We build day-and-night surveillance systems for patrol vessels and coastal posts, and assemble the outdoor units ourselves.
We need a pan-tilt camera turret for the masthead, worked from an indoor console.

1. About 60 a year, built to order. This is a premium product: picture and reliability come before price.
2. It houses our own sensors, about 9 kg in all: a 30-750 mm day zoom lens with its camera (130 x 136 x 411 mm without its foot), a thermal camera with a 125 mm lens (Ø144 x 255 mm) and a small gyro. After a camera change we must be able to take out 2.5 mrad of error between the two lines of sight, sideways and in elevation.
3. Pan turns without end. Tilt covers at least 35° below to 75° above the horizon. Both axes reach 40°/s within a second, also in a wind of 30 m/s.
4. At any tilt it stays within 1,300 mm above the mast flange and 400 mm from the pan axis. It weighs no more than 125 kg and can be lifted by crane.
5. The mast flange has twelve M10 holes on a 335 mm circle, with four 8 mm dowels between them at 45°, 135°, 225° and 315°.
6. The supply is 48 V DC, 350 W continuous, with short peaks up to 800 W. Our cables end in three MIL-DTL-38999 size 17 plugs: supply, RS-422 with the stop loop, and Ethernet. No plug may fit the wrong place.
7. IP66, salt spray, -20 to +50 °C in full sun. The windows must not fog inside.
8. A stop button at the console or at the mast cuts power to both motors, and both axes then hold in the same wind.
9. Cameras and circuit boards can be exchanged with the turret on its mast.

# The design

**What wind and pictures ask of the axes**

At 750 mm, a half-inch sensor 6.4 mm wide sees 6.4/750 = 8.5 mrad. A gear with one arcminute of backlash (0.29 mrad) would shift that picture by 3 % at each gust. This rules out ordinary gearing.

Wind at 30 m/s presses with 0.61 x 30² = 550 Pa. On a turning part 0.7 m wide and 0.7 m high that is 270 N. I assume a centre of pressure 5 % of the width off the axis, so pan sees 270 x 0.035 = 9.5 N m. On the head, Ø584, the same rule gives 147 N x 0.029 m = 4.3 N m.

Reaching 40°/s in one second takes about 3 N m in pan (86 kg at a gyration radius of 0.22 m) and 1.3 N m in tilt (47 kg at 0.2 m). With an allowance for seals and imbalance, pan needs about 14 N m and tilt about 7 N m.

**A ball between two arms**

A head on one arm would put its 460 N on a single bearing pair, 227 mm from the head's centre. That is 104 N m on bearings 13 mm apart, or 8 kN on each, and spreading them would use up swing radius. With two arms each side carries 230 N, so the head hangs in a U-shaped yoke.

Side by side, the window frames (Ø156 and Ø203) would take 359 mm of a head 376 mm wide, leaving 17 mm for two walls and a web. I stack the cameras instead, the zoom lens on a bench and the thermal camera under it. The thermal axis lies 39 mm to the right, which leaves room beside it for gyro and heater.

The zoom lens reaches 276 mm ahead of the centre, so its window stands in a short snout. The thermal window's opening reaches 210 mm from the ball's axis, where the ball is only 203 mm deep. That flat window therefore sits at the bottom of a recess, 193 mm ahead. It is germanium, since ordinary glass stops thermal radiation.

**Direct drives and what they give**

Both axes use frameless torque motors on the shaft itself. Pan gives 20 N m rated and 50 peak, tilt 10 and 25. At 40°/s the pan motor generates about 5 V (7.1 N m/A x 0.7 rad/s), far below 48 V. A 20-bit encoder on each axis resolves 6 µrad. Spring-applied 30 N m brakes hold when power fails.

**The pan unit as a cartridge**

Bearings and motor could sit straight in the pedestal casting, but then every precise bore would be cut deep inside a large piece. A turned housing carries them instead and drops onto a ledge in the pedestal, held by twelve M5 screws from below.

An angular-contact pair of 100 mm bore sits above the motor and a floating pair of 80 mm below it, 116 mm between centres. Wind gives 270 x 0.39 = 105 N m there, so about 1.2 kN on the upper pair and 0.9 kN on the lower. The hollow shaft lets four leads rise from a slip ring under the brake, and no cable crosses outside.

**Steel bearings in aluminium**

From 20 to 70 °C an aluminium bore of 140 mm grows 0.08 mm more than a bearing (140 x 11.5e-6 x 50). That would loosen the rings and spoil the aim. Each bearing place therefore has a ground liner of 420 stainless, shrunk 0.09 to 0.1 mm tight. The upper pan liner loses its grip at 70 °C, so it has a lip that the seal cap clamps.

**Tilt, its cables and its stops**

The motor and the fixed bearing pair are in the right arm; brake, encoder and a floating bearing are in the left. A 10 K difference between head and yoke changes their width by 0.1 mm, which the floating bearing takes.

The head's leads pass through the hollow left trunnion and twist by 62.5° each way. Limit switches open about 1° beyond the range of -40° to +85°. A steel arm meets polyurethane buffers about 4° beyond it.

**Castings, turned parts and sheet at 60 a year**

Die-casting tools would never pay at this volume, and welded shells would have long seams to seal. Pedestal, yoke, side covers, head body and both caps are sand cast in A356, with walls of 4 to 6 mm, 1.1° of draft and machined joint faces, then painted. Housings are turned from 6061 and anodised. Shafts are 316, hard chromed where the seals run. Plates and flat rings are laser cut.

**Keeping the sea out**

The collar's skirt overlaps the pan housing, and a PTFE-faced lip seal stands behind that labyrinth. O-rings or gaskets close every fixed joint to the outside. Head and yoke are sealed from each other by a plug and a potted feed-through. The head is purged with nitrogen and holds a desiccant and a 60 W fan heater.

**Aligning and balancing the head**

The zoom lens swings about a dowel by an eccentric pin: 0.6 mm over 184 mm is 3.3 mrad each way. In elevation, 1 mm shims peel in layers of 0.05 mm over 222 mm, which gives 4.5 mrad in steps of 0.2.

Steel plates in the rear cap balance the head. They weigh 4.4 kg and slide 14 mm up or down (the thin ones only 10 mm up), which moves the head's centre of mass by about 4.4 x 14/47 = 1.3 mm.

**Power and stop**

Two stop relays in series feed both drives. Either button opens them, and the brakes fall. The three receptacles have key positions N, A and B.

**Assembly and service**

The pan cartridge, collar and yoke are built as one unit and lowered into the pedestal. The head body is held between the arms while the trunnions enter from outside; then come the tilt units, the front cap, the bench from behind and the rear cap.

On the mast, the cameras and the head board come out behind on the bench. The control and pan drive boards come out with the pedestal's service plate, and the tilt drive board is under the left cover. The pan cartridge can only be reached from below, so the turret must come off the mast for it.

Before the rear cap is opened, the head is locked. Without that cap it is nose-heavy by an estimated 19 N m. The brake alone would have 11 N m left, which a push of 36 N on the snout, 308 mm out, overcomes. So the head is set level, a stop button is pressed and the left cover comes off. The two buffer posts are then moved to threads 11° either side of the stop arm. Each M6 screw clamps its post with about 6 kN, and at a friction of 0.15 that holds 0.9 kN at 82 mm, or 74 N m. With the brake, the snout withstands (74 + 30 - 19)/0.308 = 276 N. A head left locked cannot tilt, so the posts are not forgotten there.

The rear cap with its 4.4 kg of steel and the bench with 9 kg of sensors could fall on people below. These two, the service plate and the left cover are therefore each tied to a lifting eye before they are loosened. The bench has a 10 mm hole for the lanyard, and the plate and both side covers have an ear with such a hole. The ball clears the yoke by only 4 mm, so the rear cap has a sunk M8 thread, closed by a flush plug, into which an eye is screwed for the work. That eye and the lanyards, 1 m long and giving way over 0.3 m, belong in a service kit that isn't in the model yet. The full bench weighs about 15 kg and could drop 0.9 m, which pulls with 15 x 9.81 x 1.2/0.3 = 590 N. The lifting eye's collar turns this sideways pull into 590 x 20/9.5 = 1.2 kN in the M8 thread, or 34 MPa; 316 yields at 205.

**Check against the brief**

- Volume: met by the choice of processes. Price: not costed.
- Sensors fit: met, drawn at the brief's sizes with 10 mm round the zoom barrel. Alignment range: met, 3.3 and 4.5 mrad for 2.5.
- Pan and tilt range: met, endless and -40° to +85° for -35° to +75°.
- 40°/s within a second in wind: met by calculation, 14 of 20 and 7 of 10 N m. The wind's offset is assumed; to be tested.
- Height: met, below 1,300 mm. 1,100 mm level, and 1,155 mm when the snout points highest, at about 63° up.
- Swing radius: met, 352 of 400 mm at the side covers.
- Mass: I design to 100 kg, but the pieces add up to about 110 kg. Within 125; to be weighed.
- Lifting: met with a spreader bar, so that the two M8 eyes are pulled straight up: 540 N each, 15 MPa in the thread. An M8 eye to DIN 580 carries 1.4 kN. The bar is still to be drawn.
- Flange: met, with twelve holes and four dowel holes. Three M10 studs are fitted. Wind on the turning part gives 270 x 0.75 = 203 N m, or about 0.8 kN on one stud. Roll and shock aren't in this sum; their figures must be asked of the buyer.
- Power: about 300 W at the loads above, met. With both motors at full rated torque and the heater on it would be 365 W, 15 over. The head board therefore switches the heater off while either drive reports more than 80 % of its motor's rated torque, which leaves 305 W. At 80 % on both axes, with the heater still on, it is about 320 W, with the boards' losses estimated; to be measured. Peak, until the heater is off, is 14.8 A or 710 W, met, but close to the 15 A inlet fuse, whose rating in the heat must be worked out.
- Plugs: met in size, and keys N, A and B keep the three apart. Whether the buyer's plugs have these keys and inserts is to be asked.
- IP66, salt, temperature and fogging: to be tested.
- Stop and hold: met by calculation, 30 N m against 9.5 and 4.3.
- Exchange on the mast: met once the service kit exists, with the head locked by the buffer posts and the loose pieces on lanyards. Each camera change also takes the left cover's 16 screws.

Weak spots:
- The yoke has no trim weights for pan. On a rolling deck its imbalance loads the pan motor; to be measured. Beyond the 7.5 N m or so that the rated torque leaves for it and the seals, the yoke needs such weights.
- The web under the upper pan liner is 3 mm thick, so the seal cap's six screws are tightened to only 1.5 N m. That is about 1.5 kN each, and the 9 kN together bend the web to some 140 MPa, half its yield strength. At -20 °C the housing shrinks 0.02 mm more than the steel it clamps, which adds to this. How much must be worked out before release, and the web thickened if need be.
- The life of the twisting head leads is to be tested.

design.py (build123d, millimetres) builds the pieces and their assembly, and ends with product, the parts list, where each made piece names the folder of its shop programs. Its other words: bodies: what moves as one, the first standing still; joins: how the copies of a body hold; joints: a tree, each at 0 in the pose drawn; cables: drawn only; order: each copy with the way it comes from, and how far; show: about six seconds of the product at work; stands: false if it is held, hung or bolted down; mounted: what a wall, door or bench holds; yearly: how many are made in a year; spec: the ratings, loads, sizes and flows of such a product; drives: what moves each axis; tools: tool points with their payload; tolerances: datums, sizes and fits that matter, by piece. Part 1 of 5:

FILE: design.py
"""Shipboard electro-optical director: a ball head that tilts in a yoke, which pans on a conical pedestal."""

import functools
import math
from typing import NamedTuple

from build123d import *


# ---------------------------------------------------------------- axes
HEIGHT = 1100
BALL_R = 292
TILT_Z = HEIGHT - BALL_R
TILT_RANGE = (-40, 85)  # pan turns without end, on a slip ring
PAN_POSE, TILT_POSE = -5, 8
AXIS_SPEED = 40

# ---------------------------------------------------------------- fits and stock
DRAFT = math.tan(math.radians(1.1))  # on cast walls along the pull
PILOT_PLAY, LARGE_PILOT_PLAY, SLIDE_PLAY, HUB_PLAY, SPACER_PLAY, LASER_PLAY = 0.04, 0.15, 0.03, 0.08, 0.2, 0.4
BEARING_GRIP, DOWEL_GRIP, RUBBER_GRIP, DOWEL_DEPTH = 0.02, 0.03, 0.3, 7
SLOT_TRAVEL = 1  # of a pair of pins, one stands in a hole and one in a slot
CLAMP_GAP = 0.5  # under the flange of a clamp, so that its nose bears on the ring or the stator
LEAD_IN, HOLE_CHAMFER, CAST_FILLET = 0.5, 0.3, 3
RING_RAMP, RING_MOUTH = (0.7, 2), (0.9, 30)  # lead-ins for O-rings: turned, as radius and length; milled, as radius and angle
SHIM, SHEET, PLATE = 1.52, 4.76, 6.35
GASKET, GASKET_GAP = 1, 0.8
CORD, GROOVE_W, GROOVE_DEPTH = 2.5, 3.15, 2
SEAM_CORD, SEAM_GROOVE_W, SEAM_GROOVE_DEPTH = 3, 3.969, 2.3  # O-rings between flat faces
FAR = 1000

# By thread size: ISO 261 pitch, ISO 273 clearance hole, counterbore, ISO 4762 head and key, ISO 10642 head and key.
PITCH = {3: 0.5, 4: 0.7, 5: 0.8, 6: 1, 8: 1.25, 10: 1.5}
CLEARANCE = {3: 3.4, 4: 4.5, 5: 5.5, 6: 6.6, 8: 9, 10: 11}
COUNTERBORE = {4: 8, 5: 9.5, 6: 11}
CAP_HEAD = {3: (5.5, 2.5), 4: (7, 3), 5: (8.5, 4), 6: (10, 5), 8: (13, 6)}
SUNK_HEAD = {3: (6.72, 2), 4: (8.96, 2.5)}
CONNECTOR_WASHER, SEAL_WASHER, WASHER = (7, 3.2, 0.5), (10, 5.3, 1), (12, 6.4, 1.6)  # sealing M3 and M5, ISO 7089 M6: outside, bore, thickness
LUG_WASHER, LOCK_WASHER = (16, 8.4, 1.6), {6: (11, 6.4, 0.7), 8: (15, 8.4, 0.8)}  # ISO 7089 M8; DIN 6798 A
NUT, POST_HEX = {6: (10, 5.2), 8: (13, 6.8), 10: (16, 8.4)}, {3: 5.5, 5: 8}  # ISO 4032 nuts: across flats, height; threaded spacers: across flats

# ---------------------------------------------------------------- pedestal
DECK_D, DECK_T, DECK_CIRCLE, DECK_FILLET = 366, 18, 335, 4
DRUM_D, DRUM_TOP = 305, 184
NECK_D, CONE_TOP, PEDESTAL_TOP = 226, 364, 376
PAD_X, PAD_BOTTOM, PAD_TOP = 142, 21, 181
PANEL_W, PANEL_H, PANEL_CORNER = 126, 156, 4
PANEL_Z = (PAD_BOTTOM + PAD_TOP) / 2
PANEL_SCREW_X, PANEL_SCREW_Y = 56, 71
CONNECTOR_X, CONNECTOR_PITCH = -34, 47
PEDESTAL_WALL, PAD_INSIDE, PAD_STOCK = 6, 128, 2
HATCH_W, HATCH_H, HATCH_CORNER = 100, 128, 10
LEDGE_T, LEDGE_BORE, LEDGE_SEAT_D, LEDGE_STEP = 14, 190, 213, 2.5
RECESS_D, CARTRIDGE_CIRCLE, NOTCH_D, NOTCH_R = 216, 203, 16, 96
FLOOR_OPENING, FLOOR_RECESS_D, FLOOR_RECESS, FLOOR_LIP, FLOOR_CIRCLE = 252, 296, 5.5, 19, 282
FLOOR_RING = 260  # the bore of the O-ring that lies inside the floor screws
STUD_ANGLES, STUD_TOP, STUD_LENGTH = (-150, -30, 90), 50, 60
DECK_WASHER = (20, 10.5, 2)  # ISO 7089 M10
EARTH_STUD_AT, EARTH_STUD = (30, -47), (6, 20, 13, 5)  # outside: thread, length, and its hexagon across flats and high
EARTH_STUD_INSIDE = (8, 25)  # through the panel: thread, length

# ---------------------------------------------------------------- collar
RUNNING_GAP = 2
FLANGE_D, FLANGE_Z, FOOT_Z, NECK_CIRCLE = 254, 415, 429, 240
SKIRT_BORE, COLLAR_WEB, COLLAR_DECK, COLLAR_POCKET = 216, 406, 427, 180
FOOT_BORE, FOOT_SPIGOT, FOOT_T, FOOT_DOWEL_CIRCLE = 196, 9, 19, 216

# ---------------------------------------------------------------- yoke, about the ball's centre
YOKE_R, YOKE_HALF, YOKE_EDGE = 388, 109, 2
ARM_IN, ARM_OUT, ARM_R_IN, ARM_R_OUT = 191, 267, 122, 115
THROAT_R, THROAT_CORNER = 296, 8
FOOT_RIM, FOOT_LEAN, FOOT_CONE, FOOT_BLEND = 7, 18, 62, 25
EYE_X, EYE_SEAT, EYE_SEAT_D = 233, 116, 22
EYE_OUT, EYE_IN, EYE_HEIGHT, EYE_SHANK = 34, 19, 20, 13
ARM_PAD_X, ARM_PAD_Z, ARM_PAD_SIZE, ARM_PAD_HOLES = 230, (-111, -196), (66, 26, 2.5), 50
YOKE_WALL, ARM_RIM_W, ARM_RIM_T, ARM_PAD_BACK, EYE_BOSS = 6, 12, 13, 6, 92
ARM_BORE, ARM_BOSS_D, ARM_SEAT, HOUSING_CIRCLE = 100, 160, 211, 144
ARM_BOARD_AT, COUPLERS_AT, ARM_EARTH_AT, SMALL_BOSS_D = (0, -150), ((-56, -195), (56, -195)), (0, -210), 12  # inside the left arm

# ---------------------------------------------------------------- side cover, from its joint face on the tilt axis
COVER_FLANGE, COVER_UNDERSIDE_R = 5, 385
BOSS_R, DOME_TOP, DOME_R = 102.5, 84, 200
VAULT_TOP, VAULT_R, VAULT_END = 56, 116, -20
FAIRING_R, FAIRING_TIP, FAIRING_LEAN, FAIRING_END = 90, -190, 8.5, -30
COVER_SCREW_R, COVER_SCREW_ANGLES = 108.5, (24, 57, 90, 123, 156)
COVER_SCREW_X, COVER_SCREW_ROWS = 103, (-28, -100, -172, -244)
COVER_FOOT_R, COVER_FOOT_ANGLES, SPOT_FACE = 276, (-101, -90, -79), 0.8
COVER_WALL = 4

# ---------------------------------------------------------------- head, about the ball's centre; it looks along -y
CHEEK, SEAM, SEAM_STEP = 188, 143, 0.8
DAY_Z, DAY_CLEAR, BEZEL_D, BEZEL_FACE, BEZEL_T, BEZEL_CIRCLE = 81, 132, 156, 308, 5, 147
SNOUT_FILLET = 4
THERMAL_X, THERMAL_Z, THERMAL_CLEAR = 39, -118, 172
WELL_D, WELL_FLOOR, WELL_LEAN, WELL_EDGE = 180, 193, 3, 1.5
BALL_WALL, CHEEK_WALL = 5, 6
RIM_T, RIM_R, RIM_X, RIM_CORNER, LUG_R = 13, 229, 172, 24, 8
SEAM_GROOVE_OUT = 7
FRONT_SCREW_R, FRONT_SCREW_ANGLES, FRONT_SCREW_SIDE = 221, (50, 90, 130), (163, 80)
REAR_SCREW_R, REAR_SCREW_ANGLES, REAR_SEAT, REAR_SINK, SEAM_DOWEL_ANGLE = 243.5, (48, 69, 90, 111, 132), 5, 22, 79
REAR_BOSS_R, REAR_TAP_BOSS = 11.5, 8  # behind the rear cap's counterbores, and behind the body's tapped holes
REAR_GAP_W, REAR_GAP_RISE = 9.5, 0.5  # each counterbore is opened outward, where the dome would leave it a knife edge
GRIP_X, GRIP_SIZE, GRIP_FLOOR, GRIP_LEAN = 115, (28, 90, 12), 240, 3  # finger recesses in the rear cap
CAP_PIN, BENCH_PIN = (8, 32, 20), (6, 24, 10)  # tapered guide pins: diameter, length, how far they stand proud
CHEEK_BORE, CHEEK_BOSS_D, CHEEK_BOSS_T, TRUNNION_CIRCLE = 50, 96, 18, 82
FRONT_LUG_X, FRONT_SEAT_X, FRONT_LUG_STOCK, REAR_LUG_X, REAR_LUG_T = 130, 155, 2, 154, 22  # the bench's four seats
RAIL_X, RAIL_T, RAIL_PLAY, RAIL_FRONT, RAIL_GAP = 134, 8, 1.5, -112, 64  # the bench slides in on these, until its pins lift it
GLASS_T, GLASS_ROOM, GLASS_CORD, BEZEL_NOSE, DAY_POCKET, SNOUT_INSIDE = 8, 2.5, 1.5, 4, 141, 281
THERMAL_POCKET, THERMAL_LIP, THERMAL_SEAT, THERMAL_SEAT_T, WELL_WALL = 184, 3.2, 172, 14, 6
RETAINER_D, RETAINER_T, RETAINER_CIRCLE = 203, 5, 194
WEIGHT_SEAT, WEIGHT_Z, WEIGHT_CIRCLE, WEIGHT_BOSS_D, WEIGHT_D, WEIGHT_SLOT, WEIGHT_STUD = 248, 64, 96, 18, 140, 28, 70
WEIGHTS, WEIGHT_SHIMS = 5, 4  # as many as bring the head's centre of mass onto the tilt axis
VALVE_Z, VALVE_SEAT, VALVE_SEAT_D, VALVE_BOSS_D, VALVE_BOSS = -125, 248, 20, 30, 236
CAP_EYE_Z, CAP_EYE_SEAT, CAP_EYE_BOSS = -50, 284, 258  # the rear cap's thread for a lanyard's eye

# ---------------------------------------------------------------- bearings and seals: bore, outside, width
PAN_UPPER, PAN_LOWER, TILT_BEARING = (100, 140, 20), (80, 110, 16), (60, 85, 13)  # ISO 15 series 719 and 619
PAN_SEAL, TILT_SEAL = (115, 140, 12), (70, 85, 8)  # DIN 3760
PAN_SEAL_RAMP, TILT_SEAL_RAMP = (2.75, 6.5), (2, 5.5)  # the shafts' lead-in cones to DIN 3760: radius, length
CHROME = 0.05  # the three seals run on hard chrome; their tracks are ground under size by this coat
# Steel liners are shrunk into the aluminium housings, for -25 to +70 C. Each is ground outside to suit its housing's measured bore.
UPPER_LINER_D, LOWER_LINER_D, TILT_LINER_D = 152, 122, 95
# Their fits: the grip, and how much larger than the bearings the bore is ground. It closes by over half the grip as the liner is shrunk in.
UPPER_FIT, FIXED_FIT = (0.1, 0.065), (0.09, 0.065)  # the clamped pairs have 0.01 of play at 20 C
LOWER_FIT, FLOATING_FIT = (0.1, 0.08), (0.09, 0.09)  # the floating rings still slide at -25 C, with 0.01 of play
LINER_LIP = 3  # the upper liner is a cup: the seal cap clamps its lip under the outer rings, however warm the housing is


class Motor(NamedTuple):
    """A frameless torque motor: diameters from the outside in, the stack's length, and its torques in N m."""
    d: float
    stator_bore: float
    rotor_d: float
    bore: float
    stack: float
    rated: float
    peak: float


# ---------------------------------------------------------------- direct drives
PAN_MOTOR = Motor(170, 126, 124, 90, 50, 20, 50)
TILT_MOTOR = Motor(160, 116, 114, 84, 30, 10, 25)
WINDING, WINDING_ROOM, STATOR_SHOULDER, MOTOR_WALL = 8, 10, 3, 9
STATOR_SLOT, SET_SCREW = (5.2, 1.5), 10
KEY_W, KEY_H, KEY_DEPTH, KEYWAY_RISE = 14, 6, 4, 2.2  # DIN 6885-3

# ---------------------------------------------------------------- pan cartridge, by heights above the deck
HOUSING_TOP, HOUSING_NECK_D, UPPER_SHOULDER_D = 388, 212, 128
UPPER_TOP, PAN_STATOR_TOP, SHIELD_FACE, LOWER_TOP, PAN_END = 380, 324, 262, 260, 202
UPPER_BOTTOM = UPPER_TOP - 2 * PAN_UPPER[2]
LOWER_BOTTOM = LOWER_TOP - 2 * PAN_LOWER[2]
PAN_STATOR_BOTTOM = PAN_STATOR_TOP - PAN_MOTOR.stack
SHIELD_T, SHIELD_SPIGOT, CAP_T, CAP_D, CAP_NECK_D, CAP_CIRCLE, CAP_TOP = 10, 10, 8, 184, 152, 170, 400
SHAFT_BORE, SHAFT_BORE_BOTTOM, SHAFT_CIRCLE, SHAFT_SPIGOT = 66, 262, 86, 108
UPPER_SPACER_D, LOWER_SPACER_D, LOWER_SPACER_NOSE = 112, 104, (92, 4)
PAN_NUT, PAN_KEY = (80, 2, 105, 24), 40  # nut: thread, pitch, outside, width
PAN_NUT_NOSE = (92, 2)  # it bears on the inner ring alone
MOTOR_LEAD_HOLE = 16  # the motor's plug passes it

# ---------------------------------------------------------------- tilt joint, by distances from the ball's centre
TRUNNION_D, TRUNNION_FLANGE, TRUNNION_SINK, TRUNNION_RING_LAND = 96, 11, 5.5, 12
HOUSING_NOSE, TILT_SHOULDER, TILT_SHOULDER_D, TILT_STATOR, TILT_RING_D = 201, 214, 78, 258, 69
TILT_END = TILT_SHOULDER + 2 * TILT_BEARING[2]
CLAMP_D, CLAMP_T, CLAMP_CIRCLE, STATOR_CLAMP_NOSE, STATOR_CLAMP_T = 130, 7.94, 106, 6, 5
ROTOR_FLANGE_D, ROTOR_FLANGE_T, ROTOR_CIRCLE, ROTOR_SINK = 108, 8, 98, 2.5

# ---------------------------------------------------------------- braked shaft end of both axes, from the shaft's shoulder
END_D, HARNESS_BORE, END_KEY_START = 50, 34, 4
END_SEAT, END_LENGTH, END_KEY = 66, 84, 63
PAN_END_SEAT, PAN_END_LENGTH, PAN_END_KEY = 60, 78, 56  # the pan shaft carries no stop arm
END_NUT = (40, 1.5, 58, 11)  # thread, pitch, outside, width (KMK 8); the thread lies below the keyway's floor, so the nut's insert grips anywhere
BARREL_D, ENCODER_D, ENCODER_T, ENCODER_CIRCLE, ENCODER_DISC, END_HUB_D = 158, 130, 10, 120, (96, 2, 3), 66
BRAKE_FACE, BRAKE_FLANGE, BRAKE_BODY, BRAKE_BACK, BRAKE_PILOT, BRAKE_REGISTER, BRAKE_HUB_END = 16, (156, 6), 120, 46, 2, 74, 61.5
LEAD_NOTCH_SIZE, LEAD_LEVEL = (8, 13), 7  # the encoder's lead is laid into an open notch

# ---------------------------------------------------------------- tilt stops
STOP_PLATE_D, STOP_PLATE_CIRCLE, STOP_DOWEL_ANGLE, STOP_HUB_D, STOP_R = 184, 104, 160, 70, 82
STOP_FINGER, FINGER_TAPER = 8, 10  # its width where it meets the buffer, and the angle of each flank
POST_FOOT, POST_PIN, BUFFER_D = (18, 8), (10, 9), 22
SWITCH_R, SWITCH_SIZE, SWITCH_EAR, SWITCH_SCREWS = 72, (20, 8, 8), (14, 2), (41.5, 47.5)
# Switches and buffers stand this far beyond each end of the range: the switch opens 1 degree past that end, and the finger lands 4 degrees past it.
SWITCH_LEAD, STOP_LEAD = 6.5, 15
SWITCH_ANGLES, STOP_ANGLES = ((TILT_RANGE[0] - lead, TILT_RANGE[1] + lead) for lead in (SWITCH_LEAD, STOP_LEAD))
LOCK_ANGLES = (-11, 11)  # for service both posts are moved here, and hold the stop arm between them with the head level

# ---------------------------------------------------------------- slip ring and harness
SLIP_BODY, SLIP_FLANGE, SLIP_PILOT, SLIP_CIRCLE = (45, 65), (70, 4), (30, 4), 58
SLIP_ROTOR = (20, 30, 20)  # diameter, and its length outside and inside the flange's face
SLIP_PLATE_D, SLIP_POST = 120, 40
SLIP_BUSH_BEAD = 0.02  # the rubber bush only turns the rotor, and has low beads for the shaft's thin end
# The slip ring's leads: diameter, and angle on the circle of their lanes.
HARNESS, HARNESS_LANE = {"earth": (3, 25), "head": (5, 115), "tilt": (5, 205), "video": (5, 295)}, 5.5
# Those that go on through the left trunnion, and their lanes in it.
HEAD_LANES = {"head": (-4, 0), "video": (4, 0), "earth": (0, -5.5)}
# The head's leads are potted, core by core, into a feed-through, which an O-ring seals in the trunnion's inner end.
FEED_BORE, FEED_LENGTH, FEED_FLANGE, FEED_CIRCLE = 36, 15, (49.5, 3), 43
GROMMET_LENGTH, GROMMET_FLANGE, GROMMET_BEAD, GROMMET_RIM = 12, 2, 0.045, 1.15  # bead and rim as multiples of the bore
HOLDER_SIZE, HOLDER_EYE = (10, 22), (18, 15, 5)
COUPLERS, COUPLER_EAR = {"head": (15, 40), "video": (16, 44)}, (14, 12, 3)  # ear: from its screw to the coupler's axis, width, thickness
LUG_T, LUG_BARREL, LUG_RINGS = 0.8, (4.5, 8), {4: (8, 4.3, 7), 8: (14, 8.4, 9)}  # barrel: diameter, length; rings by screw: outside, bore, the barrel's start

# ---------------------------------------------------------------- camera bench and payload, about the ball's centre
BENCH_TOP, BENCH_T, BENCH_HALF, BENCH_FRONT, BENCH_BACK, BENCH_CORNER = 4, 24, 148, -129, 94, 5
BENCH_BOTTOM = BENCH_TOP - BENCH_T
NOSE_W, NOSE_FRONT = 172, -146  # the bench reaches forward under the zoom lens's front screws
FRONT_EAR_T, REAR_EAR_T, REAR_EAR_X, BENCH_NOTCH, RUNNER_X, ACCESS_HOLE = 18, 23, 169, 110, 130, 11
BENCH_FLOOR, BENCH_POCKET_R = 8, 8
BENCH_PIN_ZONE = 0.05  # the position tolerance of the four pins' holes, in head and bench
BENCH_SHIM = (12, 6.4, 1)  # the bench seats on its front ears; under each rear ear a shim is peeled to the gap that is left
BENCH_COLUMNS, BENCH_ROWS = ((-119, -49), (-32, 32), (49, 119)), ((-111, -27), (-13, 56))
BENCH_SCREW_X, BENCH_SCREW_Z, BENCH_PIN_Z = (140, 161.5), -4, -14  # x of the front and of the rear pair
# Boresight: the zoom lens swings about a dowel by an eccentric pin, 3 mrad each way, and is set in elevation by peeling its four shims.
# Its screws are driven from above, and the eccentric from below beside the thermal camera, so both cameras stay on and are watched meanwhile.
ZOOM_PIVOT, ECCENTRIC_AT, ZOOM_SHIM, ZOOM_HOLE, ZOOM_PIN_DEPTH = (0, -118), (-12, 66), (12, 6.4, 1), 7.5, 8
ECCENTRIC_SHANK, ECCENTRIC_COLLAR, ECCENTRIC_PIN, ECCENTRIC_THROW = 8, (12, 2.5), (5, 7), 0.6
SADDLE_DOWEL, SADDLE_DOWEL_PROUD, GYRO_DOWEL, BENCH_EARTH_AT = (6, 50), 5, (27, 14), (-100, 75)
ZOOM_BARREL, ZOOM_BODY, ZOOM_STATIONS = 124, (130, 136), (-276, -195, 75)
ZOOM_FOOT, ZOOM_SOLE, ZOOM_EAR, ZOOM_SCREWS = 100, 10, 18, ((75, -137), (42, 85))  # the front and the rear pair
HOOD_WALL, HOOD_DEPTH, LIGHT_PATH, OBJECTIVE_T, OBJECTIVE_SAG, OBJECTIVE_LAND = 4, 18, 18, 6, 9, 2
CAMERA_SIZE, C_MOUNT, C_MOUNT_PITCH = (50, 50, 60), (25.4, 4), 25.4 / 32  # C-mount, 1 inch x 32
THERMAL_CELL, THERMAL_BARREL, THERMAL_CORE, THERMAL_STATIONS = 144, 120, 70, (-160, -110, 25, 95)
SADDLE_Y, SADDLE_T, SADDLE_W, SADDLE_SCREWS, SADDLE_SLOT = (-78, 5), 24, 164, 110, 2
STRAP_T, STRAP_EAR, STRAP_GAP, STRAP_SCREWS = 6, 10, 1, 148
GYRO_AT, HEATER_AT, UNIT_FLANGE, UNIT_SCREWS = (-88, 22), (-88, -69), (64, 3), 50
GYRO_BODY, HEATER_BODY, HEATER_SLOT, HEATER_SLOTS = (54, 50), (60, 36, 60), (48, 4), 7
VIDEO_AT, VIDEO_BODY, VIDEO_BASE, RIB_PITCH = (100, -69), (56, 84, 24), (108, 2), 98
DRYER_AT, DRYER_SIZE = (100, 75), (34, 60)

# ---------------------------------------------------------------- fittings
CONNECTOR_FLANGE, CONNECTOR_SCREWS, CONNECTOR_SHELL, CONNECTOR_TAIL = (33.3, 2.5), 27, (30, 20), (27, 10)  # MIL-DTL-38999, shell 17
CONNECTOR_BAND = (28, 9, 3)  # the groove behind the shell's thread: diameter, start, width
# Angles of the minor keyways from the master keyway, by key position: no plug enters another's receptacle.
CONNECTOR_KEYS = {"N": (80, 142, 196, 293), "A": (135, 170, 200, 310), "B": (49, 169, 200, 244)}
VENT_SIZE = (13, 2.5)
# Lanyards: an ear's width and how far its hole stands beyond the edge, the hole, and the places on side cover, service plate and bench.
LANYARD_EAR, LANYARD_HOLE = (20, 10), 10
COVER_EAR_AT, PANEL_EAR_AT, BENCH_EYE_AT = (-YOKE_HALF, -64), (-PANEL_W / 2, 35), (-121, 155)
VALVE_SIZE, FITTING_STUD = (16, 12), 10


class Board(NamedTuple):
    """A circuit board: its outline, its screw holes, and its sockets as reference: (kind, x, y)."""
    size: tuple
    holes: list
    sockets: dict


class Series(NamedTuple):
    """A family of keyed board headers: their pitch, what the housing adds to the poles' length, its width, and the height with the plug in."""
    name: str
    pitch: float
    ends: float
    width: float
    height: float
    rating: str
    colour: str


def corners(x, y):
    """The four corners of a rectangle x by y about the origin."""
    return [(i * x / 2, j * y / 2) for i in (-1, 1) for j in (-1, 1)]


# ---------------------------------------------------------------- boards
BOARD_T, BOARD_HOLE, BOARD_CORNER, POST_H, STACK_POST = 1.6, 3.2, 2, 8, 30
STANDOFF_D, STANDOFF_H, STANDOFF_POCKET, STANDOFF_GRIP = 6.4, 10, (5.4, 2), 0.06
# Each supply has a series of its own, so that no plug enters a socket of another voltage.
DRIVE_FEED, HEAD_FEED = Series("MSTB", 5.08, 2, 8.6, 22, "320 V 12 A", "green"), Series("Micro-Fit", 3, 3.6, 4.4, 17, "250 V 5 A", "black")
PLUGS_48V, PLUGS_12V = Series("MC", 3.81, 1.4, 7.3, 18, "160 V 8 A", "green"), Series("XA", 2.5, 2.5, 6.4, 11, "250 V 3 A", "white")
PLUGS_5V = Series("PH", 2, 1.9, 4.5, 8, "100 V 2 A", "white")
SOCKETS = {"Two pole": (PLUGS_48V, 2), "Three pole": (PLUGS_48V, 3), "Four pole": (PLUGS_48V, 4), "Drive feed": (DRIVE_FEED, 4), "Head feed": (HEAD_FEED, 4),
           "Camera": (PLUGS_12V, 2), "Limit": (PLUGS_12V, 3), "Thermal": (PLUGS_12V, 4), "Six pole": (PLUGS_12V, 6), "Sensor": (PLUGS_5V, 4)}
DRIVE_BOARD = Board((92, 84), corners(82, 74), {
    "J1": ("Drive feed", 24.5, -36), "J2": ("Three pole", 28, 36), "J3": ("Two pole", 6, 36), "J4": ("Sensor", -26, -36), "J5": ("Limit", -29, 36),
    "J6": ("Limit", -37, 25)})
# The pan drive board stands on posts over the lower part of the control board, and both come out with the service plate.
STACK_Y, CONTROL_TOP_HOLES = -18, [(-41, 55), (41, 55)]
CONTROL_BOARD = Board((92, 120), [(x, y + STACK_Y) for x, y in DRIVE_BOARD.holes] + CONTROL_TOP_HOLES, {
    "J1": ("Four pole", -26, 52), "J2": ("Six pole", -3, 52), "J3": ("Drive feed", 7, 39), "J4": ("Drive feed", 31, 39), "J5": ("Head feed", 26, 52)})
HEAD_BOARD = Board((60, 108), corners(50, RIB_PITCH), {
    "J1": ("Head feed", -10, 48), "J2": ("Six pole", 14, 36), "J3": ("Camera", 10, 48), "J4": ("Thermal", -18, 36), "J5": ("Sensor", -18, -36),
    "J6": ("Two pole", -12, -48), "J7": ("Camera", 12, -48)})
PAN_AMPS, TILT_AMPS, HEAD_AMPS, BRAKE_AMPS = 7.4, 5.4, 2, 0.4  # at peak, from 48 V; a drive's figure includes its brake
HEAD_BOARD_AT = (-99, -69)


# ================================================================ frames
UP = (Align.CENTER, Align.CENTER, Align.MIN)
DOWN = (Align.CENTER, Align.CENTER, Align.MAX)
FLIP = Rot(180, 0, 0)
RIGHT = Plane((0, 0, 0), (0, 1, 0), (1, 0, 0))
LEFT = Plane((0, 0, 0), (0, -1, 0), (-1, 0, 0))
FRONT = Plane.XZ
DAY_AXIS = FRONT.shift_origin((0, 0, DAY_Z))
THERMAL_AXIS = FRONT.shift_origin((THERMAL_X, 0, THERMAL_Z))
PADS = [side.shift_origin((0, 0, PANEL_Z)).offset(PAD_X) for side in (RIGHT, LEFT)]


def level(z):
    return Plane.XY.offset(z)


def polar(r, angle):
    return r * math.cos(math.radians(angle)), r * math.sin(math.radians(angle))


def ring(d, count, start=0):
    """Places evenly spaced on a circle of diameter d."""
    return [polar(d / 2, start + 360 * k / count) for k in range(count)]


def shifted(places, by):
    return [(x + by[0], y + by[1]) for x, y in places]


def outline(points, plane=Plane.XZ):
    """A sketch of straight lines through the points."""
    with BuildSketch(plane) as sketch:
        with BuildLine():
            Polyline(*points, close=True)
        make_face()
    return sketch.sketch


# ================================================================ holes
class Holes(NamedTuple):
    """A pattern of equal holes that start in a face and run depth along its normal (against it, if negative)."""
    face: Plane
    places: list
    depth: float
    d: float
    kind: str = "plain"
    blind: bool = False
    sink_d: float = 0
    sink: float = 0

    @property
    def seats(self):
        """The mouth of each hole, z pointing out of the metal."""
        return [self.face.location * Pos(x, y) * (FLIP if self.depth > 0 else Location()) for x, y in self.places]

    @property
    def drill_d(self):
        return {"tapped": round(self.d - PITCH.get(self.d, 0), 1), "reamed": round(self.d - 0.2, 1)}.get(self.kind, self.d)

    @property
    def drill_depth(self):
        return abs(self.depth) + self.blind * (2.5 * PITCH[self.d] if self.kind == "tapped" else 1)


def tapped(face, places, depth, m, blind=True):
    return Holes(face, places, depth, m, "tapped", blind)


def reamed(face, places, depth, d, blind=True):
    return Holes(face, places, depth, d, "reamed", blind)


def pressed(face, places, way, d):
    """The holes into which dowels are pressed, along the face's normal (1) or against it (-1)."""
    return reamed(face, places, way * DOWEL_DEPTH, d - DOWEL_GRIP)


def located(face, places, depth, d, blind=True):
    """The holes that slide onto dowels."""
    return reamed(face, places, depth, d + SLIDE_PLAY, blind)


def pin_slot(face, places, d):
    """The slot for a pin at the second place. It points at the pin or spigot at the first, and so leaves their distance free."""
    first, second = (Vector(place) for place in places)
    with BuildSketch(face) as slot, Locations(second):
        SlotCenterToCenter(SLOT_TRAVEL, d + SLIDE_PLAY, rotation=math.degrees(math.atan2(second.Y - first.Y, second.X - first.X)))
    return slot.sketch


def clear(face, places, depth, m, sink=0):
    """Clearance holes that start at the seat of the screw's head, which may lie at the bottom of a counterbore."""
    return Holes(face, places, depth, CLEARANCE[m], sink_d=COUNTERBORE[m] if sink else 0, sink=sink)


def countersunk(face, places, depth, m):
    return Holes(face, places, depth, CLEARANCE[m], "countersunk", sink_d=SUNK_HEAD[m][0])


def hole_shape(holes):
    """The metal that one hole takes away, below its mouth at the origin."""
    r, depth, core = holes.d / 2, abs(holes.depth), holes.drill_d / 2
    if holes.sink:
        wall = [(0, holes.sink), (holes.sink_d / 2, holes.sink), (holes.sink_d / 2, 0), (r, 0)]
    elif holes.kind == "plain":
        wall = [(0, 0), (r, 0)]
    else:
        bevel = holes.sink_d / 2 - r if holes.kind == "countersunk" else HOLE_CHAMFER
        wall = [(0, 0), (r + bevel, 0), (r, -bevel)]
    point = core / math.tan(math.radians(59))
    floor = [(core, -depth), (core, -holes.drill_depth), (0, -holes.drill_depth - point)] if holes.blind else [(0, -depth)]
    with BuildPart() as shape:
        revolve(outline([*wall, (r, -depth), *floor]), Axis.Z)
    return shape.part


def drill(*patterns):
    """Cuts hole patterns into the part that is being built."""
    for holes in patterns:
        shape = hole_shape(holes)
        add([seat * shape for seat in holes.seats], mode=Mode.SUBTRACT)


def lanyard_ear(edge, plane=Plane.XY):
    """A round-nosed ear that stands out from a piece's -x edge at that place."""
    width, reach = LANYARD_EAR
    with BuildSketch(plane) as ear, Locations(edge):
        SlotCenterToCenter(2 * reach, width)
    return ear.sketch


def lanyard_hole(edge, thickness):
    return Holes(level(thickness), [(edge[0] - LANYARD_EAR[1], edge[1])], -thickness, LANYARD_HOLE)


# ================================================================ turned pieces
class Turned(NamedTuple):
    """A turned piece along its joint's axis. Steps are (diameter, where it ends); grooves are (root diameter, start, width);
    ramps are the long lead-ins for seals, as (diameter, station): (radius, length)."""
    start: float
    outside: tuple
    inside: tuple
    grooves: tuple = ()
    ramps: dict = {}

    @property
    def place(self):
        return Pos(0, 0, self.start)

    def face(self, station):
        return level(station - self.start)

    def contour(self, side):
        """(radius, z) along the outside (1) or the bore (-1), with a lead-in on every edge."""
        steps = self.outside if side > 0 else self.inside
        starts = [self.start, *(end for _, end in steps)]
        points = []
        for k, (d, end) in enumerate(steps):
            low, high, r = starts[k] - self.start, end - self.start, d / 2
            free_low = k == 0 or side * (d - steps[k - 1][0]) > 2 * LEAD_IN
            free_high = k == len(steps) - 1 or side * (d - steps[k + 1][0]) > 2 * LEAD_IN
            (low_r, low_z), (high_r, high_z) = (self.ramps.get((d, station), (LEAD_IN, LEAD_IN)) for station in (starts[k], end))
            points += [(r - side * low_r, low), (r, low + low_z)] if free_low else [(r, low)]
            points += [(r, high - high_z), (r - side * high_r, high)] if free_high else [(r, high)]
        return points

    def section(self):
        with BuildSketch(Plane.XZ) as half:
            add(outline(self.contour(1) + self.contour(-1)[::-1], Plane.XY))
            for root, start, width in self.grooves:
                with Locations((root / 2, start - self.start)):
                    Rectangle(GROOVE_DEPTH + LEAD_IN, width, align=Align.MIN, mode=Mode.SUBTRACT)
        return half.sketch


def seal_groove(d, low, high):
    """The O-ring groove in the middle of a spigot."""
    return d - 2 * GROOVE_DEPTH, (low + high - GROOVE_W) / 2, GROOVE_W


def thread_relief(nut, start):
    return nut[0] - 1.5 * nut[1], start, 2 * nut[1]


def liner(bearing, d, fit, start, end, *lip):
    grip, room = fit
    return Turned(start, ((d + grip, end),), (*lip, (bearing[1] + room, end)))


def bore_mouth(plane, d, size=LEAD_IN, angle=45):
    """Cuts the lead-in of a bore whose mouth lies in the plane, the metal below it."""
    with Locations(plane):
        Cone(d / 2 - size, d / 2 + size, 2 * size / math.tan(math.radians(angle)), align=DOWN, mode=Mode.SUBTRACT)


def key_outline(length, plane, square_end=False):
    """A parallel key seen from above, from the plane's origin along its x."""
    with BuildSketch(plane) as key:
        with Locations((length / 2, 0)):
            SlotOverall(length, KEY_W)
        if square_end:
            with Locations((length, 0)):
                Rectangle(KEY_W, KEY_W, align=(Align.MAX, Align.CENTER))
    return key.sketch


def key_seat(d, z, way=1):
    """The floor of a keyway on the +x side of a shaft; the key starts at z and runs that way."""
    return Plane((d / 2 - KEY_DEPTH, 0, z), (0, 0, way), (1, 0, 0))


def keyed_bore(d):
    with BuildSketch() as bore:
        Circle(d / 2)
        Rectangle(d / 2 + KEYWAY_RISE, KEY_W, align=(Align.MIN, Align.CENTER))
    return bore.sketch


# ================================================================ pedestal
LEDGE_Z = CONE_TOP - LEDGE_T
PANEL_PLACES = [(i * PANEL_SCREW_X, j * PANEL_SCREW_Y) for i in (-1, 0, 1) for j in (-1, 0, 1) if i or j]
DECK_HOLES = clear(level(0), ring(DECK_CIRCLE, 12), DECK_T, 10)
DECK_DOWEL_HOLES = reamed(level(0), ring(DECK_CIRCLE, 4, 45), DECK_T, 8, blind=False)
FLOOR_TAPS = tapped(level(FLOOR_RECESS), ring(FLOOR_CIRCLE, 12, 15), 8.5, 4)
FLOOR_GROOVE = [FLOOR_RING + SEAM_CORD + side * SEAM_GROOVE_W for side in (1, -1)]  # the diameters of its outer and its inner flank
LEDGE_HOLES = clear(level(CONE_TOP), ring(CARTRIDGE_CIRCLE, 12, 15), -LEDGE_T, 5)
LEDGE_DOWEL_HOLE = located(level(CONE_TOP), ring(CARTRIDGE_CIRCLE, 1), -LEDGE_T, 5, blind=False)
LEAD_NOTCH = Holes(level(CONE_TOP), [(0, NOTCH_R)], LEDGE_Z - LEDGE_STEP - CONE_TOP, NOTCH_D)  # the pan motor's lead passes here as the cartridge is lowered
PAD_TAPS = [tapped(pad, PANEL_PLACES, -8, 4) for pad in PADS]


def pedestal_wall(inset=0):
    """(radius, z) up the drum and the cone, to the foot of the neck."""
    drum_top = DRUM_D / 2 - (DRUM_TOP - DECK_T) * DRAFT
    return [(DRUM_D / 2 - inset, DECK_T), (drum_top - inset, DRUM_TOP), (NECK_D / 2 - inset, CONE_TOP)]


def pedestal_skin(stock=0):
    """The outside as cast, with stock on both ends."""
    with BuildPart() as skin:
        top = PEDESTAL_TOP + stock
        with BuildSketch(Plane.XZ) as half:
            with BuildLine():
                Polyline((0, -stock), (DECK_D / 2 + (DECK_T + stock) * DRAFT, -stock), (DECK_D / 2, DECK_T), *pedestal_wall(),
                         (NECK_D / 2 - (top - CONE_TOP) * DRAFT, top), (0, top), close=True)
            make_face()
            fillet([v for v in half.vertices() if v.Y == DECK_T and 0 < v.X <= DRUM_D / 2], DECK_FILLET)
            fillet([v for v in half.vertices() if v.Y == DECK_T and v.X == DECK_D / 2], DECK_FILLET / 2)
        revolve(axis=Axis.Z)
        lean = (PAD_TOP - DECK_T) * DRAFT
        with BuildSketch(level(DECK_T)):
            Rectangle(2 * (PAD_X + PAD_STOCK + lean), PANEL_W + 2 * lean)
        with BuildSketch(level(PAD_TOP)):
            Rectangle(2 * (PAD_X + PAD_STOCK), PANEL_W)
        loft(ruled=True)
    return skin.part


def pedestal_room(stock=0):
    """The hollow, with the floor's lip, the cartridge's ledge and the backs of both pads standing into it."""
    foot, knee, neck = pedestal_wall(PEDESTAL_WALL)
    ceiling = LEDGE_Z - LEDGE_STEP
    ceiling_r = neck[0] + (knee[0] - neck[0]) * (neck[1] - ceiling) / (neck[1] - knee[1])
    with BuildPart() as room:
        with BuildSketch(Plane.XZ) as half:
            with BuildLine():
                Polyline((0, -stock), (FLOOR_OPENING / 2, -stock), (FLOOR_OPENING / 2, FLOOR_LIP), (foot[0], FLOOR_LIP), knee,
                         (ceiling_r, ceiling), (LEDGE_BORE / 2 - stock, ceiling), (LEDGE_BORE / 2 - stock, PEDESTAL_TOP + stock),
                         (0, PEDESTAL_TOP + stock), close=True)
            make_face()
            fillet([v for v in half.vertices() if v.X in (foot[0], ceiling_r)], PEDESTAL_WALL / 2)
        revolve(axis=Axis.Z)
        for pad in PADS:
            with Locations(pad.offset(PAD_INSIDE - PAD_X) * Pos(0, PEDESTAL_WALL / 2)):
                Box(PANEL_W + PEDESTAL_WALL, PANEL_H + 3 * PEDESTAL_WALL, DECK_T + PEDESTAL_WALL, align=UP, mode=Mode.SUBTRACT)
    return room.part


def hatch_outline(plane=Plane.XY, inset=0):
    with BuildSketch(plane) as hatch:
        RectangleRounded(HATCH_W - 2 * inset, HATCH_H - 2 * inset, HATCH_CORNER - inset)
    return hatch.sketch


def make_pedestal():
    with BuildPart() as pedestal:
        add(pedestal_skin())
        add(pedestal_room(), mode=Mode.SUBTRACT)
        Cylinder(FLOOR_RECESS_D / 2, FLOOR_RECESS, align=UP, mode=Mode.SUBTRACT)
        with BuildSketch(level(FLOOR_RECESS)):
            Circle(FLOOR_GROOVE[0] / 2)
            Circle(FLOOR_GROOVE[1] / 2, mode=Mode.SUBTRACT)
        extrude(amount=SEAM_GROOVE_DEPTH, mode=Mode.SUBTRACT)
        with Locations(level(CONE_TOP)):
            Cylinder(RECESS_D / 2, PEDESTAL_TOP - CONE_TOP, align=UP, mode=Mode.SUBTRACT)
        bore_mouth(level(PEDESTAL_TOP), RECESS_D, *RING_MOUTH)
        with Locations(level(LEDGE_Z)):
            Cylinder(LEDGE_SEAT_D / 2, LEDGE_STEP, align=DOWN, mode=Mode.SUBTRACT)
        for pad in PADS:
            with Locations(pad):
                Box(DRUM_D, PAD_TOP - PAD_BOTTOM, DECK_T, align=UP, mode=Mode.SUBTRACT)
            extrude(hatch_outline(pad), PAD_INSIDE - PAD_X, mode=Mode.SUBTRACT)
        drill(DECK_HOLES, DECK_DOWEL_HOLES, FLOOR_TAPS, LEDGE_HOLES, LEDGE_DOWEL_HOLE, LEAD_NOTCH, *PAD_TAPS)
    return pedestal.part


# ================================================================ yoke
FOOT = FOOT_Z - TILT_Z
COVER_PLACES = [*(polar(COVER_SCREW_R, a) for a in COVER_SCREW_ANGLES), *((i * COVER_SCREW_X, y) for i in (-1, 1) for y in COVER_SCREW_ROWS),
                *(polar(COVER_FOOT_R, a) for a in COVER_FOOT_ANGLES)]
HOUSING_PLACES, HOUSING_DOWEL_PLACES = ring(HOUSING_CIRCLE, 8, 22.5), ring(HOUSING_CIRCLE, 1)
NECK_PLACES, FOOT_DOWEL_PLACES = ring(NECK_CIRCLE, 12), ring(FOOT_DOWEL_CIRCLE, 1, 15)
FOOT_TAPS = tapped(level(FOOT), NECK_PLACES, 12.5, 6)
FOOT_DOWEL_HOLE = located(level(FOOT), FOOT_DOWEL_PLACES, 9, 6)
COVER_TAPS = [tapped(side.offset(ARM_OUT), COVER_PLACES, -8.5, 4) for side in (RIGHT, LEFT)]
HOUSING_TAPS = [tapped(side.offset(ARM_SEAT), HOUSING_PLACES, -12.5, 5) for side in (RIGHT, LEFT)]
ARM_DOWEL_HOLES = [pressed(side.offset(ARM_SEAT), HOUSING_DOWEL_PLACES, -1, 5) for side in (RIGHT, LEFT)]
ARM_BOARD_TAPS = tapped(LEFT.offset(ARM_SEAT), shifted(DRIVE_BOARD.holes, ARM_BOARD_AT), -7.5, 3)
ARM_FITTING_TAPS = tapped(LEFT.offset(ARM_SEAT), [*COUPLERS_AT, ARM_EARTH_AT], -9.5, 4)
SMALL_BOSSES = ARM_BOARD_TAPS.places + ARM_FITTING_TAPS.places
EYE_TAPS = tapped(level(EYE_SEAT), [(-EYE_X, 0), (EYE_X, 0)], -EYE_SHANK - 2, 8)
ARM_PAD_TAPS = tapped(FRONT.offset(YOKE_HALF + ARM_PAD_SIZE[2]), [(ARM_PAD_X + i * ARM_PAD_HOLES / 2, z) for i in (-1, 1) for z in ARM_PAD_Z], -8, 5)


def arm_radius(x):
    """The arm's top is a cone about the tilt axis."""
    return ARM_R_IN + (ARM_R_OUT - ARM_R_IN) * (x - ARM_IN) / (ARM_OUT - ARM_IN)


def arm_outline(inset=0, plane=Plane.XY):
    """The arm's outer face, which the cover shares."""
    half, top, bottom = YOKE_HALF - inset, ARM_R_OUT - inset, math.sqrt(YOKE_R**2 - ARM_OUT**2) - inset
    shoulder, heel = math.sqrt(top**2 - half**2), -math.sqrt(bottom**2 - half**2)
    with BuildSketch(plane) as face:
        with BuildLine():
            ThreePointArc((half, shoulder), (0, top), (-half, shoulder))
            Line((-half, shoulder), (-half, heel))
            ThreePointArc((-half, heel), (0, -bottom), (half, heel))
            Line((half, heel), (half, shoulder))
        make_face()
    return face.sketch


def drafted_slab(half, depth):
    """The room between two faces at x = ±half, which close in from the parting at y = 0 to y = ±depth (or open, if depth is negative)."""
    end, y = half - depth * DRAFT, abs(depth)
    with BuildPart() as slab:
        extrude(outline([(half, 0), (end, y), (-end, y), (-half, 0), (-end, -y), (end, -y)], Plane.XY), FAR / 2, both=True)
    return slab.part


def yoke_throat(grow=0):
    """The gap in which the head swings, with draft to both faces."""
    r, depth = THROAT_R + grow, 2 * YOKE_HALF
    with BuildPart() as throat:
        revolve(outline([(0, -depth), (r + depth * DRAFT, -depth), (r, 0), (r + depth * DRAFT, depth), (0, depth)], Plane.XY), Axis.Y)
        add(drafted_slab(ARM_IN + grow, -depth), mode=Mode.INTERSECT)
        heel = -math.sqrt(r**2 - (ARM_IN + grow) ** 2)
        fillet([e for e in throat.edges() if abs(e.center().Z - heel) < THROAT_CORNER and 1 < abs(e.center().Y) < depth - 1], THROAT_CORNER + grow)
    return throat.part


def yoke_form(inset, reach):
    """The U: a slice of a sphere, with a cone about the tilt axis on top, out to x = ±reach."""
    half = YOKE_HALF - inset
    with BuildPart() as form:
        Sphere(YOKE_R - inset, rotation=(90, 90, 0))
        Box(2 * reach, 2 * half, YOKE_R, align=DOWN, mode=Mode.INTERSECT)
        root = ARM_IN - YOKE_WALL
        ends = [(reach, arm_radius(reach) - inset), (root, arm_radius(root) - inset)]
        revolve(outline([(reach, 0), *ends, *((-x, r) for x, r in ends[::-1]), (-reach, 0)], Plane.XY), Axis.X)
        Box(FAR, 2 * half, FAR, mode=Mode.INTERSECT)
        add(yoke_throat(inset), mode=Mode.SUBTRACT)
    return form.part


def foot_cone():
    """The cone above the foot, blended into the yoke's front and back faces."""
    radii = FLANGE_D / 2, FLANGE_D / 2 - FOOT_CONE * math.tan(math.radians(FOOT_LEAN))
    with BuildPart() as cone:
        with Locations(level(FOOT + FOOT_RIM)):
            Box(2 * FLANGE_D, 2 * YOKE_HALF, FOOT_CONE + FOOT_RIM, align=UP)
            Cone(*radii, FOOT_CONE, align=UP)
        fillet(cone.edges().filter_by(GeomType.HYPERBOLA), FOOT_BLEND)
        Sphere(YOKE_R - YOKE_EDGE, rotation=(90, 90, 0), mode=Mode.INTERSECT)
        with Locations(level(FOOT + FOOT_RIM)):
            Cone(*radii, FOOT_CONE, align=UP)
    return cone.part


def yoke_skin(stock=0):
    """The outside, with stock on the foot and on the arms' outer faces."""
    with BuildPart() as skin:
        add(yoke_form(0, ARM_OUT + stock))
        faces = [f for f in skin.faces().filter_by(Plane.XZ) if abs(f.center().Y) > YOKE_HALF - 1]
        fillet([e for f in faces for e in f.edges() if e.center().Z < 0 and abs(e.center().X) < ARM_OUT - 1], YOKE_EDGE)
        split(bisect_by=level(FOOT - stock), keep=Keep.TOP)
        with Locations(level(FOOT + FOOT_RIM)):
            Cylinder(FLANGE_D / 2, FOOT_RIM + stock, align=DOWN)
        add(foot_cone())
        with Locations(*(FRONT.offset(YOKE_HALF) * Pos(ARM_PAD_X, z) for z in ARM_PAD_Z)):
            Box(*ARM_PAD_SIZE, align=UP)
    return skin.part

def yoke_room(stock=0):
    """The hollow that runs from the foot up both arms, with its openings and bosses."""
    with BuildPart() as room:
        add(yoke_form(YOKE_WALL, ARM_OUT - ARM_RIM_T))
        sides = [f for f in room.faces().filter_by(Plane.XZ) if abs(f.center().Y) > YOKE_HALF - YOKE_WALL - 1]
        fillet([e for f in sides for e in f.edges() if e.center().Z < 0 and abs(e.center().X) < ARM_OUT - ARM_RIM_T - 1], CAST_FILLET)
        split(bisect_by=level(FOOT + FOOT_T), keep=Keep.TOP)
        with Locations(level(FOOT - stock)):
            Cylinder(FOOT_BORE / 2 - stock, FOOT_T + stock, align=UP)
        for side in (RIGHT, LEFT):
            extrude(arm_outline(ARM_RIM_W, side.offset(ARM_OUT - ARM_RIM_T)), ARM_RIM_T + stock)
            with Locations(side.offset(ARM_IN)):
                Cylinder(ARM_BOSS_D / 2, ARM_SEAT + stock - ARM_IN, align=UP, mode=Mode.SUBTRACT)
                Cylinder(ARM_BORE / 2 - stock, ARM_SEAT + stock - ARM_IN, align=UP)
        with Locations(*(LEFT.offset(ARM_IN) * Pos(place) for place in SMALL_BOSSES)):
            Cylinder(SMALL_BOSS_D / 2, ARM_SEAT + stock - ARM_IN, align=UP, mode=Mode.SUBTRACT)
        with Locations(*((x, 0, EYE_BOSS) for x, _ in EYE_TAPS.places)):
            Cylinder(EYE_SEAT_D / 2 + 1, ARM_R_IN - EYE_BOSS, align=UP, mode=Mode.SUBTRACT)
        with Locations(*(FRONT.offset(YOKE_HALF - YOKE_WALL - ARM_PAD_BACK + 1) * Pos(ARM_PAD_X, z) for z in ARM_PAD_Z)):
            Box(ARM_PAD_SIZE[0] + YOKE_WALL, ARM_PAD_SIZE[1] / 2, ARM_PAD_BACK, align=UP, mode=Mode.SUBTRACT)
    return room.part


def make_yoke():
    with BuildPart() as yoke:
        add(yoke_skin())
        add(yoke_room(), mode=Mode.SUBTRACT)
        bore_mouth(level(FOOT).reverse(), FOOT_BORE, *RING_MOUTH)
        for side in (RIGHT, LEFT):
            bore_mouth(side.offset(ARM_SEAT), ARM_BORE, *RING_MOUTH)
        with Locations(*EYE_TAPS.seats):
            Cylinder(EYE_SEAT_D / 2, ARM_R_IN - EYE_SEAT, align=UP, mode=Mode.SUBTRACT)
        drill(FOOT_TAPS, FOOT_DOWEL_HOLE, *COVER_TAPS, *HOUSING_TAPS, *ARM_DOWEL_HOLES, ARM_BOARD_TAPS, ARM_FITTING_TAPS, EYE_TAPS, ARM_PAD_TAPS)
    return yoke.part


# ================================================================ side cover
COVER_FACE = ARM_OUT + GASKET_GAP
COVER_HOLES = clear(level(COVER_FLANGE - SPOT_FACE), COVER_PLACES, SPOT_FACE - COVER_FLANGE, 4, sink=2 * SPOT_FACE)


def cover_bulge(inset, floor):
    """The domed boss on the axis, the vault below it, and the fairing that leans from one to the other."""
    r, dome = BOSS_R - inset, DOME_R - inset
    centre = DOME_TOP - DOME_R
    rim_r = r - VAULT_TOP * DRAFT
    with BuildPart() as bulge:
        with BuildSketch(Plane.XZ.offset(-VAULT_END)), Locations((0, VAULT_TOP - VAULT_R)):
            Circle(VAULT_R - inset)
        extrude(amount=THROAT_R)
        lean = Plane((0, FAIRING_TIP, VAULT_TOP), (1, 0, 0), (0, *polar(1, FAIRING_LEAN)))
        with BuildSketch(lean.offset(FAIRING_END - FAIRING_TIP)), Locations((0, FAIRING_R)):
            Circle(FAIRING_R - inset)
        extrude(amount=FAIRING_TIP)
        split(bisect_by=level(floor), keep=Keep.TOP)
        with BuildSketch(Plane.YZ):
            with BuildLine():
                rim = (rim_r, centre + math.sqrt(dome**2 - rim_r**2))
                Polyline((0, DOME_TOP - inset), (0, floor), (r - floor * DRAFT, floor), rim)
                RadiusArc(rim, (0, DOME_TOP - inset), -dome)
            make_face()
        revolve(axis=Axis.Z)
        with Locations((0, 0, -COVER_FACE)):
            Sphere(COVER_UNDERSIDE_R - inset, rotation=(0, 90, 0), mode=Mode.INTERSECT)
    return bulge.part


def cover_skin(stock=0):
    with BuildPart() as skin:
        lean = (COVER_FLANGE + stock) * DRAFT
        loft([arm_outline(-lean, level(-stock)), arm_outline(0, level(COVER_FLANGE))], ruled=True)
        add(cover_bulge(0, COVER_FLANGE))
        extrude(lanyard_ear(COVER_EAR_AT, level(-stock)), COVER_FLANGE + stock)
    return skin.part


def cover_room(stock=0):
    return cover_bulge(COVER_WALL, -stock)


def make_side_cover():
    with BuildPart() as cover:
        add(cover_skin())
        add(cover_room(), mode=Mode.SUBTRACT)
        drill(COVER_HOLES, lanyard_hole(COVER_EAR_AT, COVER_FLANGE))
    return cover.part


# ================================================================ head
FRONT_PLACES = [*(polar(FRONT_SCREW_R, i * a) for i in (-1, 1) for a in FRONT_SCREW_ANGLES), *corners(*(2 * v for v in FRONT_SCREW_SIDE))]
REAR_PLACES = [polar(REAR_SCREW_R, i * a) for i in (-1, 1) for a in REAR_SCREW_ANGLES]
SEAM_DOWEL_PLACES = [polar(REAR_SCREW_R, i * SEAM_DOWEL_ANGLE) for i in (-1, 1)]
TRUNNION_PLACES, TRUNNION_DOWEL_PLACES = ring(TRUNNION_CIRCLE, 8, 22.5), ring(TRUNNION_CIRCLE, 1, 90)
CAP_PIN_PLACES = [polar(FRONT_SCREW_R, i * SEAM_DOWEL_ANGLE) for i in (1, -1)]
# The bench's screws and pins: the front pair, and the rear pair.
BENCH_PLACES, BENCH_PIN_PLACES = ([[(i * x, height) for i in (-1, 1)] for x in BENCH_SCREW_X] for height in (BENCH_SCREW_Z, BENCH_PIN_Z))
RAIL_TOP = BENCH_BOTTOM - RAIL_PLAY
SNOUT_FACE = BEZEL_FACE - BEZEL_T
GLASS_STACK = GLASS_T + 2 * GASKET_GAP
DAY_FLOOR = SNOUT_FACE - BEZEL_NOSE - GLASS_STACK
THERMAL_FLOOR = WELL_FLOOR - THERMAL_LIP

FRONT_HOLES = clear(FRONT.offset(SEAM), FRONT_PLACES, -RIM_T, 5)
REAR_TAPS = tapped(FRONT.offset(-SEAM), REAR_PLACES, 12, 5)
BODY_DOWEL_HOLES = pressed(FRONT.offset(SEAM), SEAM_DOWEL_PLACES, -1, 5)
CAP_PIN_HOLES = reamed(FRONT.offset(-SEAM), CAP_PIN_PLACES, RIM_T, CAP_PIN[0] - DOWEL_GRIP, blind=False)
CHEEK_TAPS = [tapped(side.offset(CHEEK), TRUNNION_PLACES, -12, 5) for side in (RIGHT, LEFT)]
CHEEK_DOWEL_HOLES = [located(side.offset(CHEEK), TRUNNION_DOWEL_PLACES, -DOWEL_DEPTH, 5) for side in (RIGHT, LEFT)]
BENCH_TAPS = [tapped(FRONT.offset(SEAM), BENCH_PLACES[0], -SEAM - BENCH_FRONT, 6, blind=False), tapped(FRONT.offset(-SEAM), BENCH_PLACES[1], 13, 6)]
BENCH_PIN_HOLES = [reamed(FRONT.offset(SEAM), BENCH_PIN_PLACES[0], -SEAM - BENCH_FRONT, BENCH_PIN[0] - DOWEL_GRIP, blind=False),
                   reamed(FRONT.offset(-SEAM), BENCH_PIN_PLACES[1], BENCH_PIN[1] - BENCH_PIN[2], BENCH_PIN[0] - DOWEL_GRIP)]
FRONT_TAPS = tapped(FRONT.offset(SEAM), FRONT_PLACES, RIM_T, 5, blind=False)
FRONT_DOWEL_HOLE = located(FRONT.offset(SEAM), SEAM_DOWEL_PLACES[:1], 5.5, 5)
FRONT_DOWEL_SLOT = pin_slot(FRONT_DOWEL_HOLE.face, SEAM_DOWEL_PLACES, 5)
REAR_PIN_HOLE = located(FRONT.offset(-SEAM), CAP_PIN_PLACES[:1], -RIM_T, CAP_PIN[0], blind=False)
REAR_PIN_SLOT = pin_slot(REAR_PIN_HOLE.face, CAP_PIN_PLACES, CAP_PIN[0])
BEZEL_TAPS = tapped(DAY_AXIS.offset(SNOUT_FACE), ring(BEZEL_CIRCLE, 8), -8, 3)
RETAINER_TAPS = tapped(THERMAL_AXIS.offset(THERMAL_SEAT), ring(RETAINER_CIRCLE, 8), 8, 3)
REAR_HOLES = clear(FRONT.offset(-SEAM - REAR_SEAT), REAR_PLACES, REAR_SEAT, 5, sink=REAR_SINK)._replace(sink_d=SEAL_WASHER[0] + 1)
WEIGHT_TAPS = tapped(FRONT.offset(-WEIGHT_SEAT).shift_origin((0, WEIGHT_SEAT, WEIGHT_Z)), ring(WEIGHT_CIRCLE, 3, 90), -12, 6)
VALVE_TAP = tapped(FRONT.offset(-VALVE_SEAT), [(0, VALVE_Z)], VALVE_SEAT - VALVE_BOSS, 10, blind=False)
CAP_EYE_TAP = tapped(FRONT.offset(-CAP_EYE_SEAT), [(0, CAP_EYE_Z)], EYE_SHANK + 1, 8)


def rim_outline(grow=0, plane=Plane.XY):
    """The opening in the rims of the body and the caps; grown, the line of the O-ring."""
    with BuildSketch(plane) as opening:
        Circle(RIM_R + grow)
        Rectangle(2 * (RIM_X + grow), FAR, mode=Mode.INTERSECT)
        fillet([v for v in opening.vertices() if abs(v.X) > RIM_X - 1], RIM_CORNER + grow)
    return opening.sketch


def lugs(places, r, plane=Plane.XY):
    """A round-nosed lug at each place, which runs outward into the wall."""
    with BuildSketch(plane) as noses:
        for x, y in places:
            outward = math.degrees(math.atan2(y if abs(y) > FRONT_SCREW_SIDE[1] else 0, x))
            with Locations(Pos(x, y) * Rot(0, 0, outward) * Pos(r, 0)):
                SlotCenterToCenter(2 * r, 2 * r)
    return noses.sketch


def lugged_opening(plane, places):
    """A rim's opening, with a lug for each screw or pin."""
    with BuildSketch(plane) as opening:
        add(rim_outline())
        add(lugs(places, LUG_R), mode=Mode.SUBTRACT)
    return opening.sketch


def seam_land(plane=Plane.XY, step=SEAM_STEP):
    """What a cap bears on; the step round it is the seam that shows outside. Without the step, the cap's own rim."""
    with BuildSketch(plane) as land:
        Circle(math.sqrt(BALL_R**2 - SEAM**2) - step)
        Rectangle(2 * (CHEEK - step), FAR, mode=Mode.INTERSECT)
    return land.sketch


def seam_groove(plane):
    with BuildSketch(plane) as groove:
        add(rim_outline(SEAM_GROOVE_OUT + SEAM_GROOVE_W / 2))
        add(rim_outline(SEAM_GROOVE_OUT - SEAM_GROOVE_W / 2), mode=Mode.SUBTRACT)
    return groove.sketch


def ball_slice(r, half, near, far, draft=0):
    """The ball between its cheeks, from near to far ahead of its centre; with draft, the cheeks close in from near."""
    end = half - draft * abs(far - near)
    with BuildPart() as ball:
        Sphere(r, rotation=(90, 0, 180))
        extrude(outline([(half, -near), (end, -far), (-end, -far), (-half, -near)], Plane.XY), FAR / 2, both=True, mode=Mode.INTERSECT)
    return ball.part


def body_skin(stock=0):
    return ball_slice(BALL_R, CHEEK + stock, -SEAM - stock, SEAM + stock)
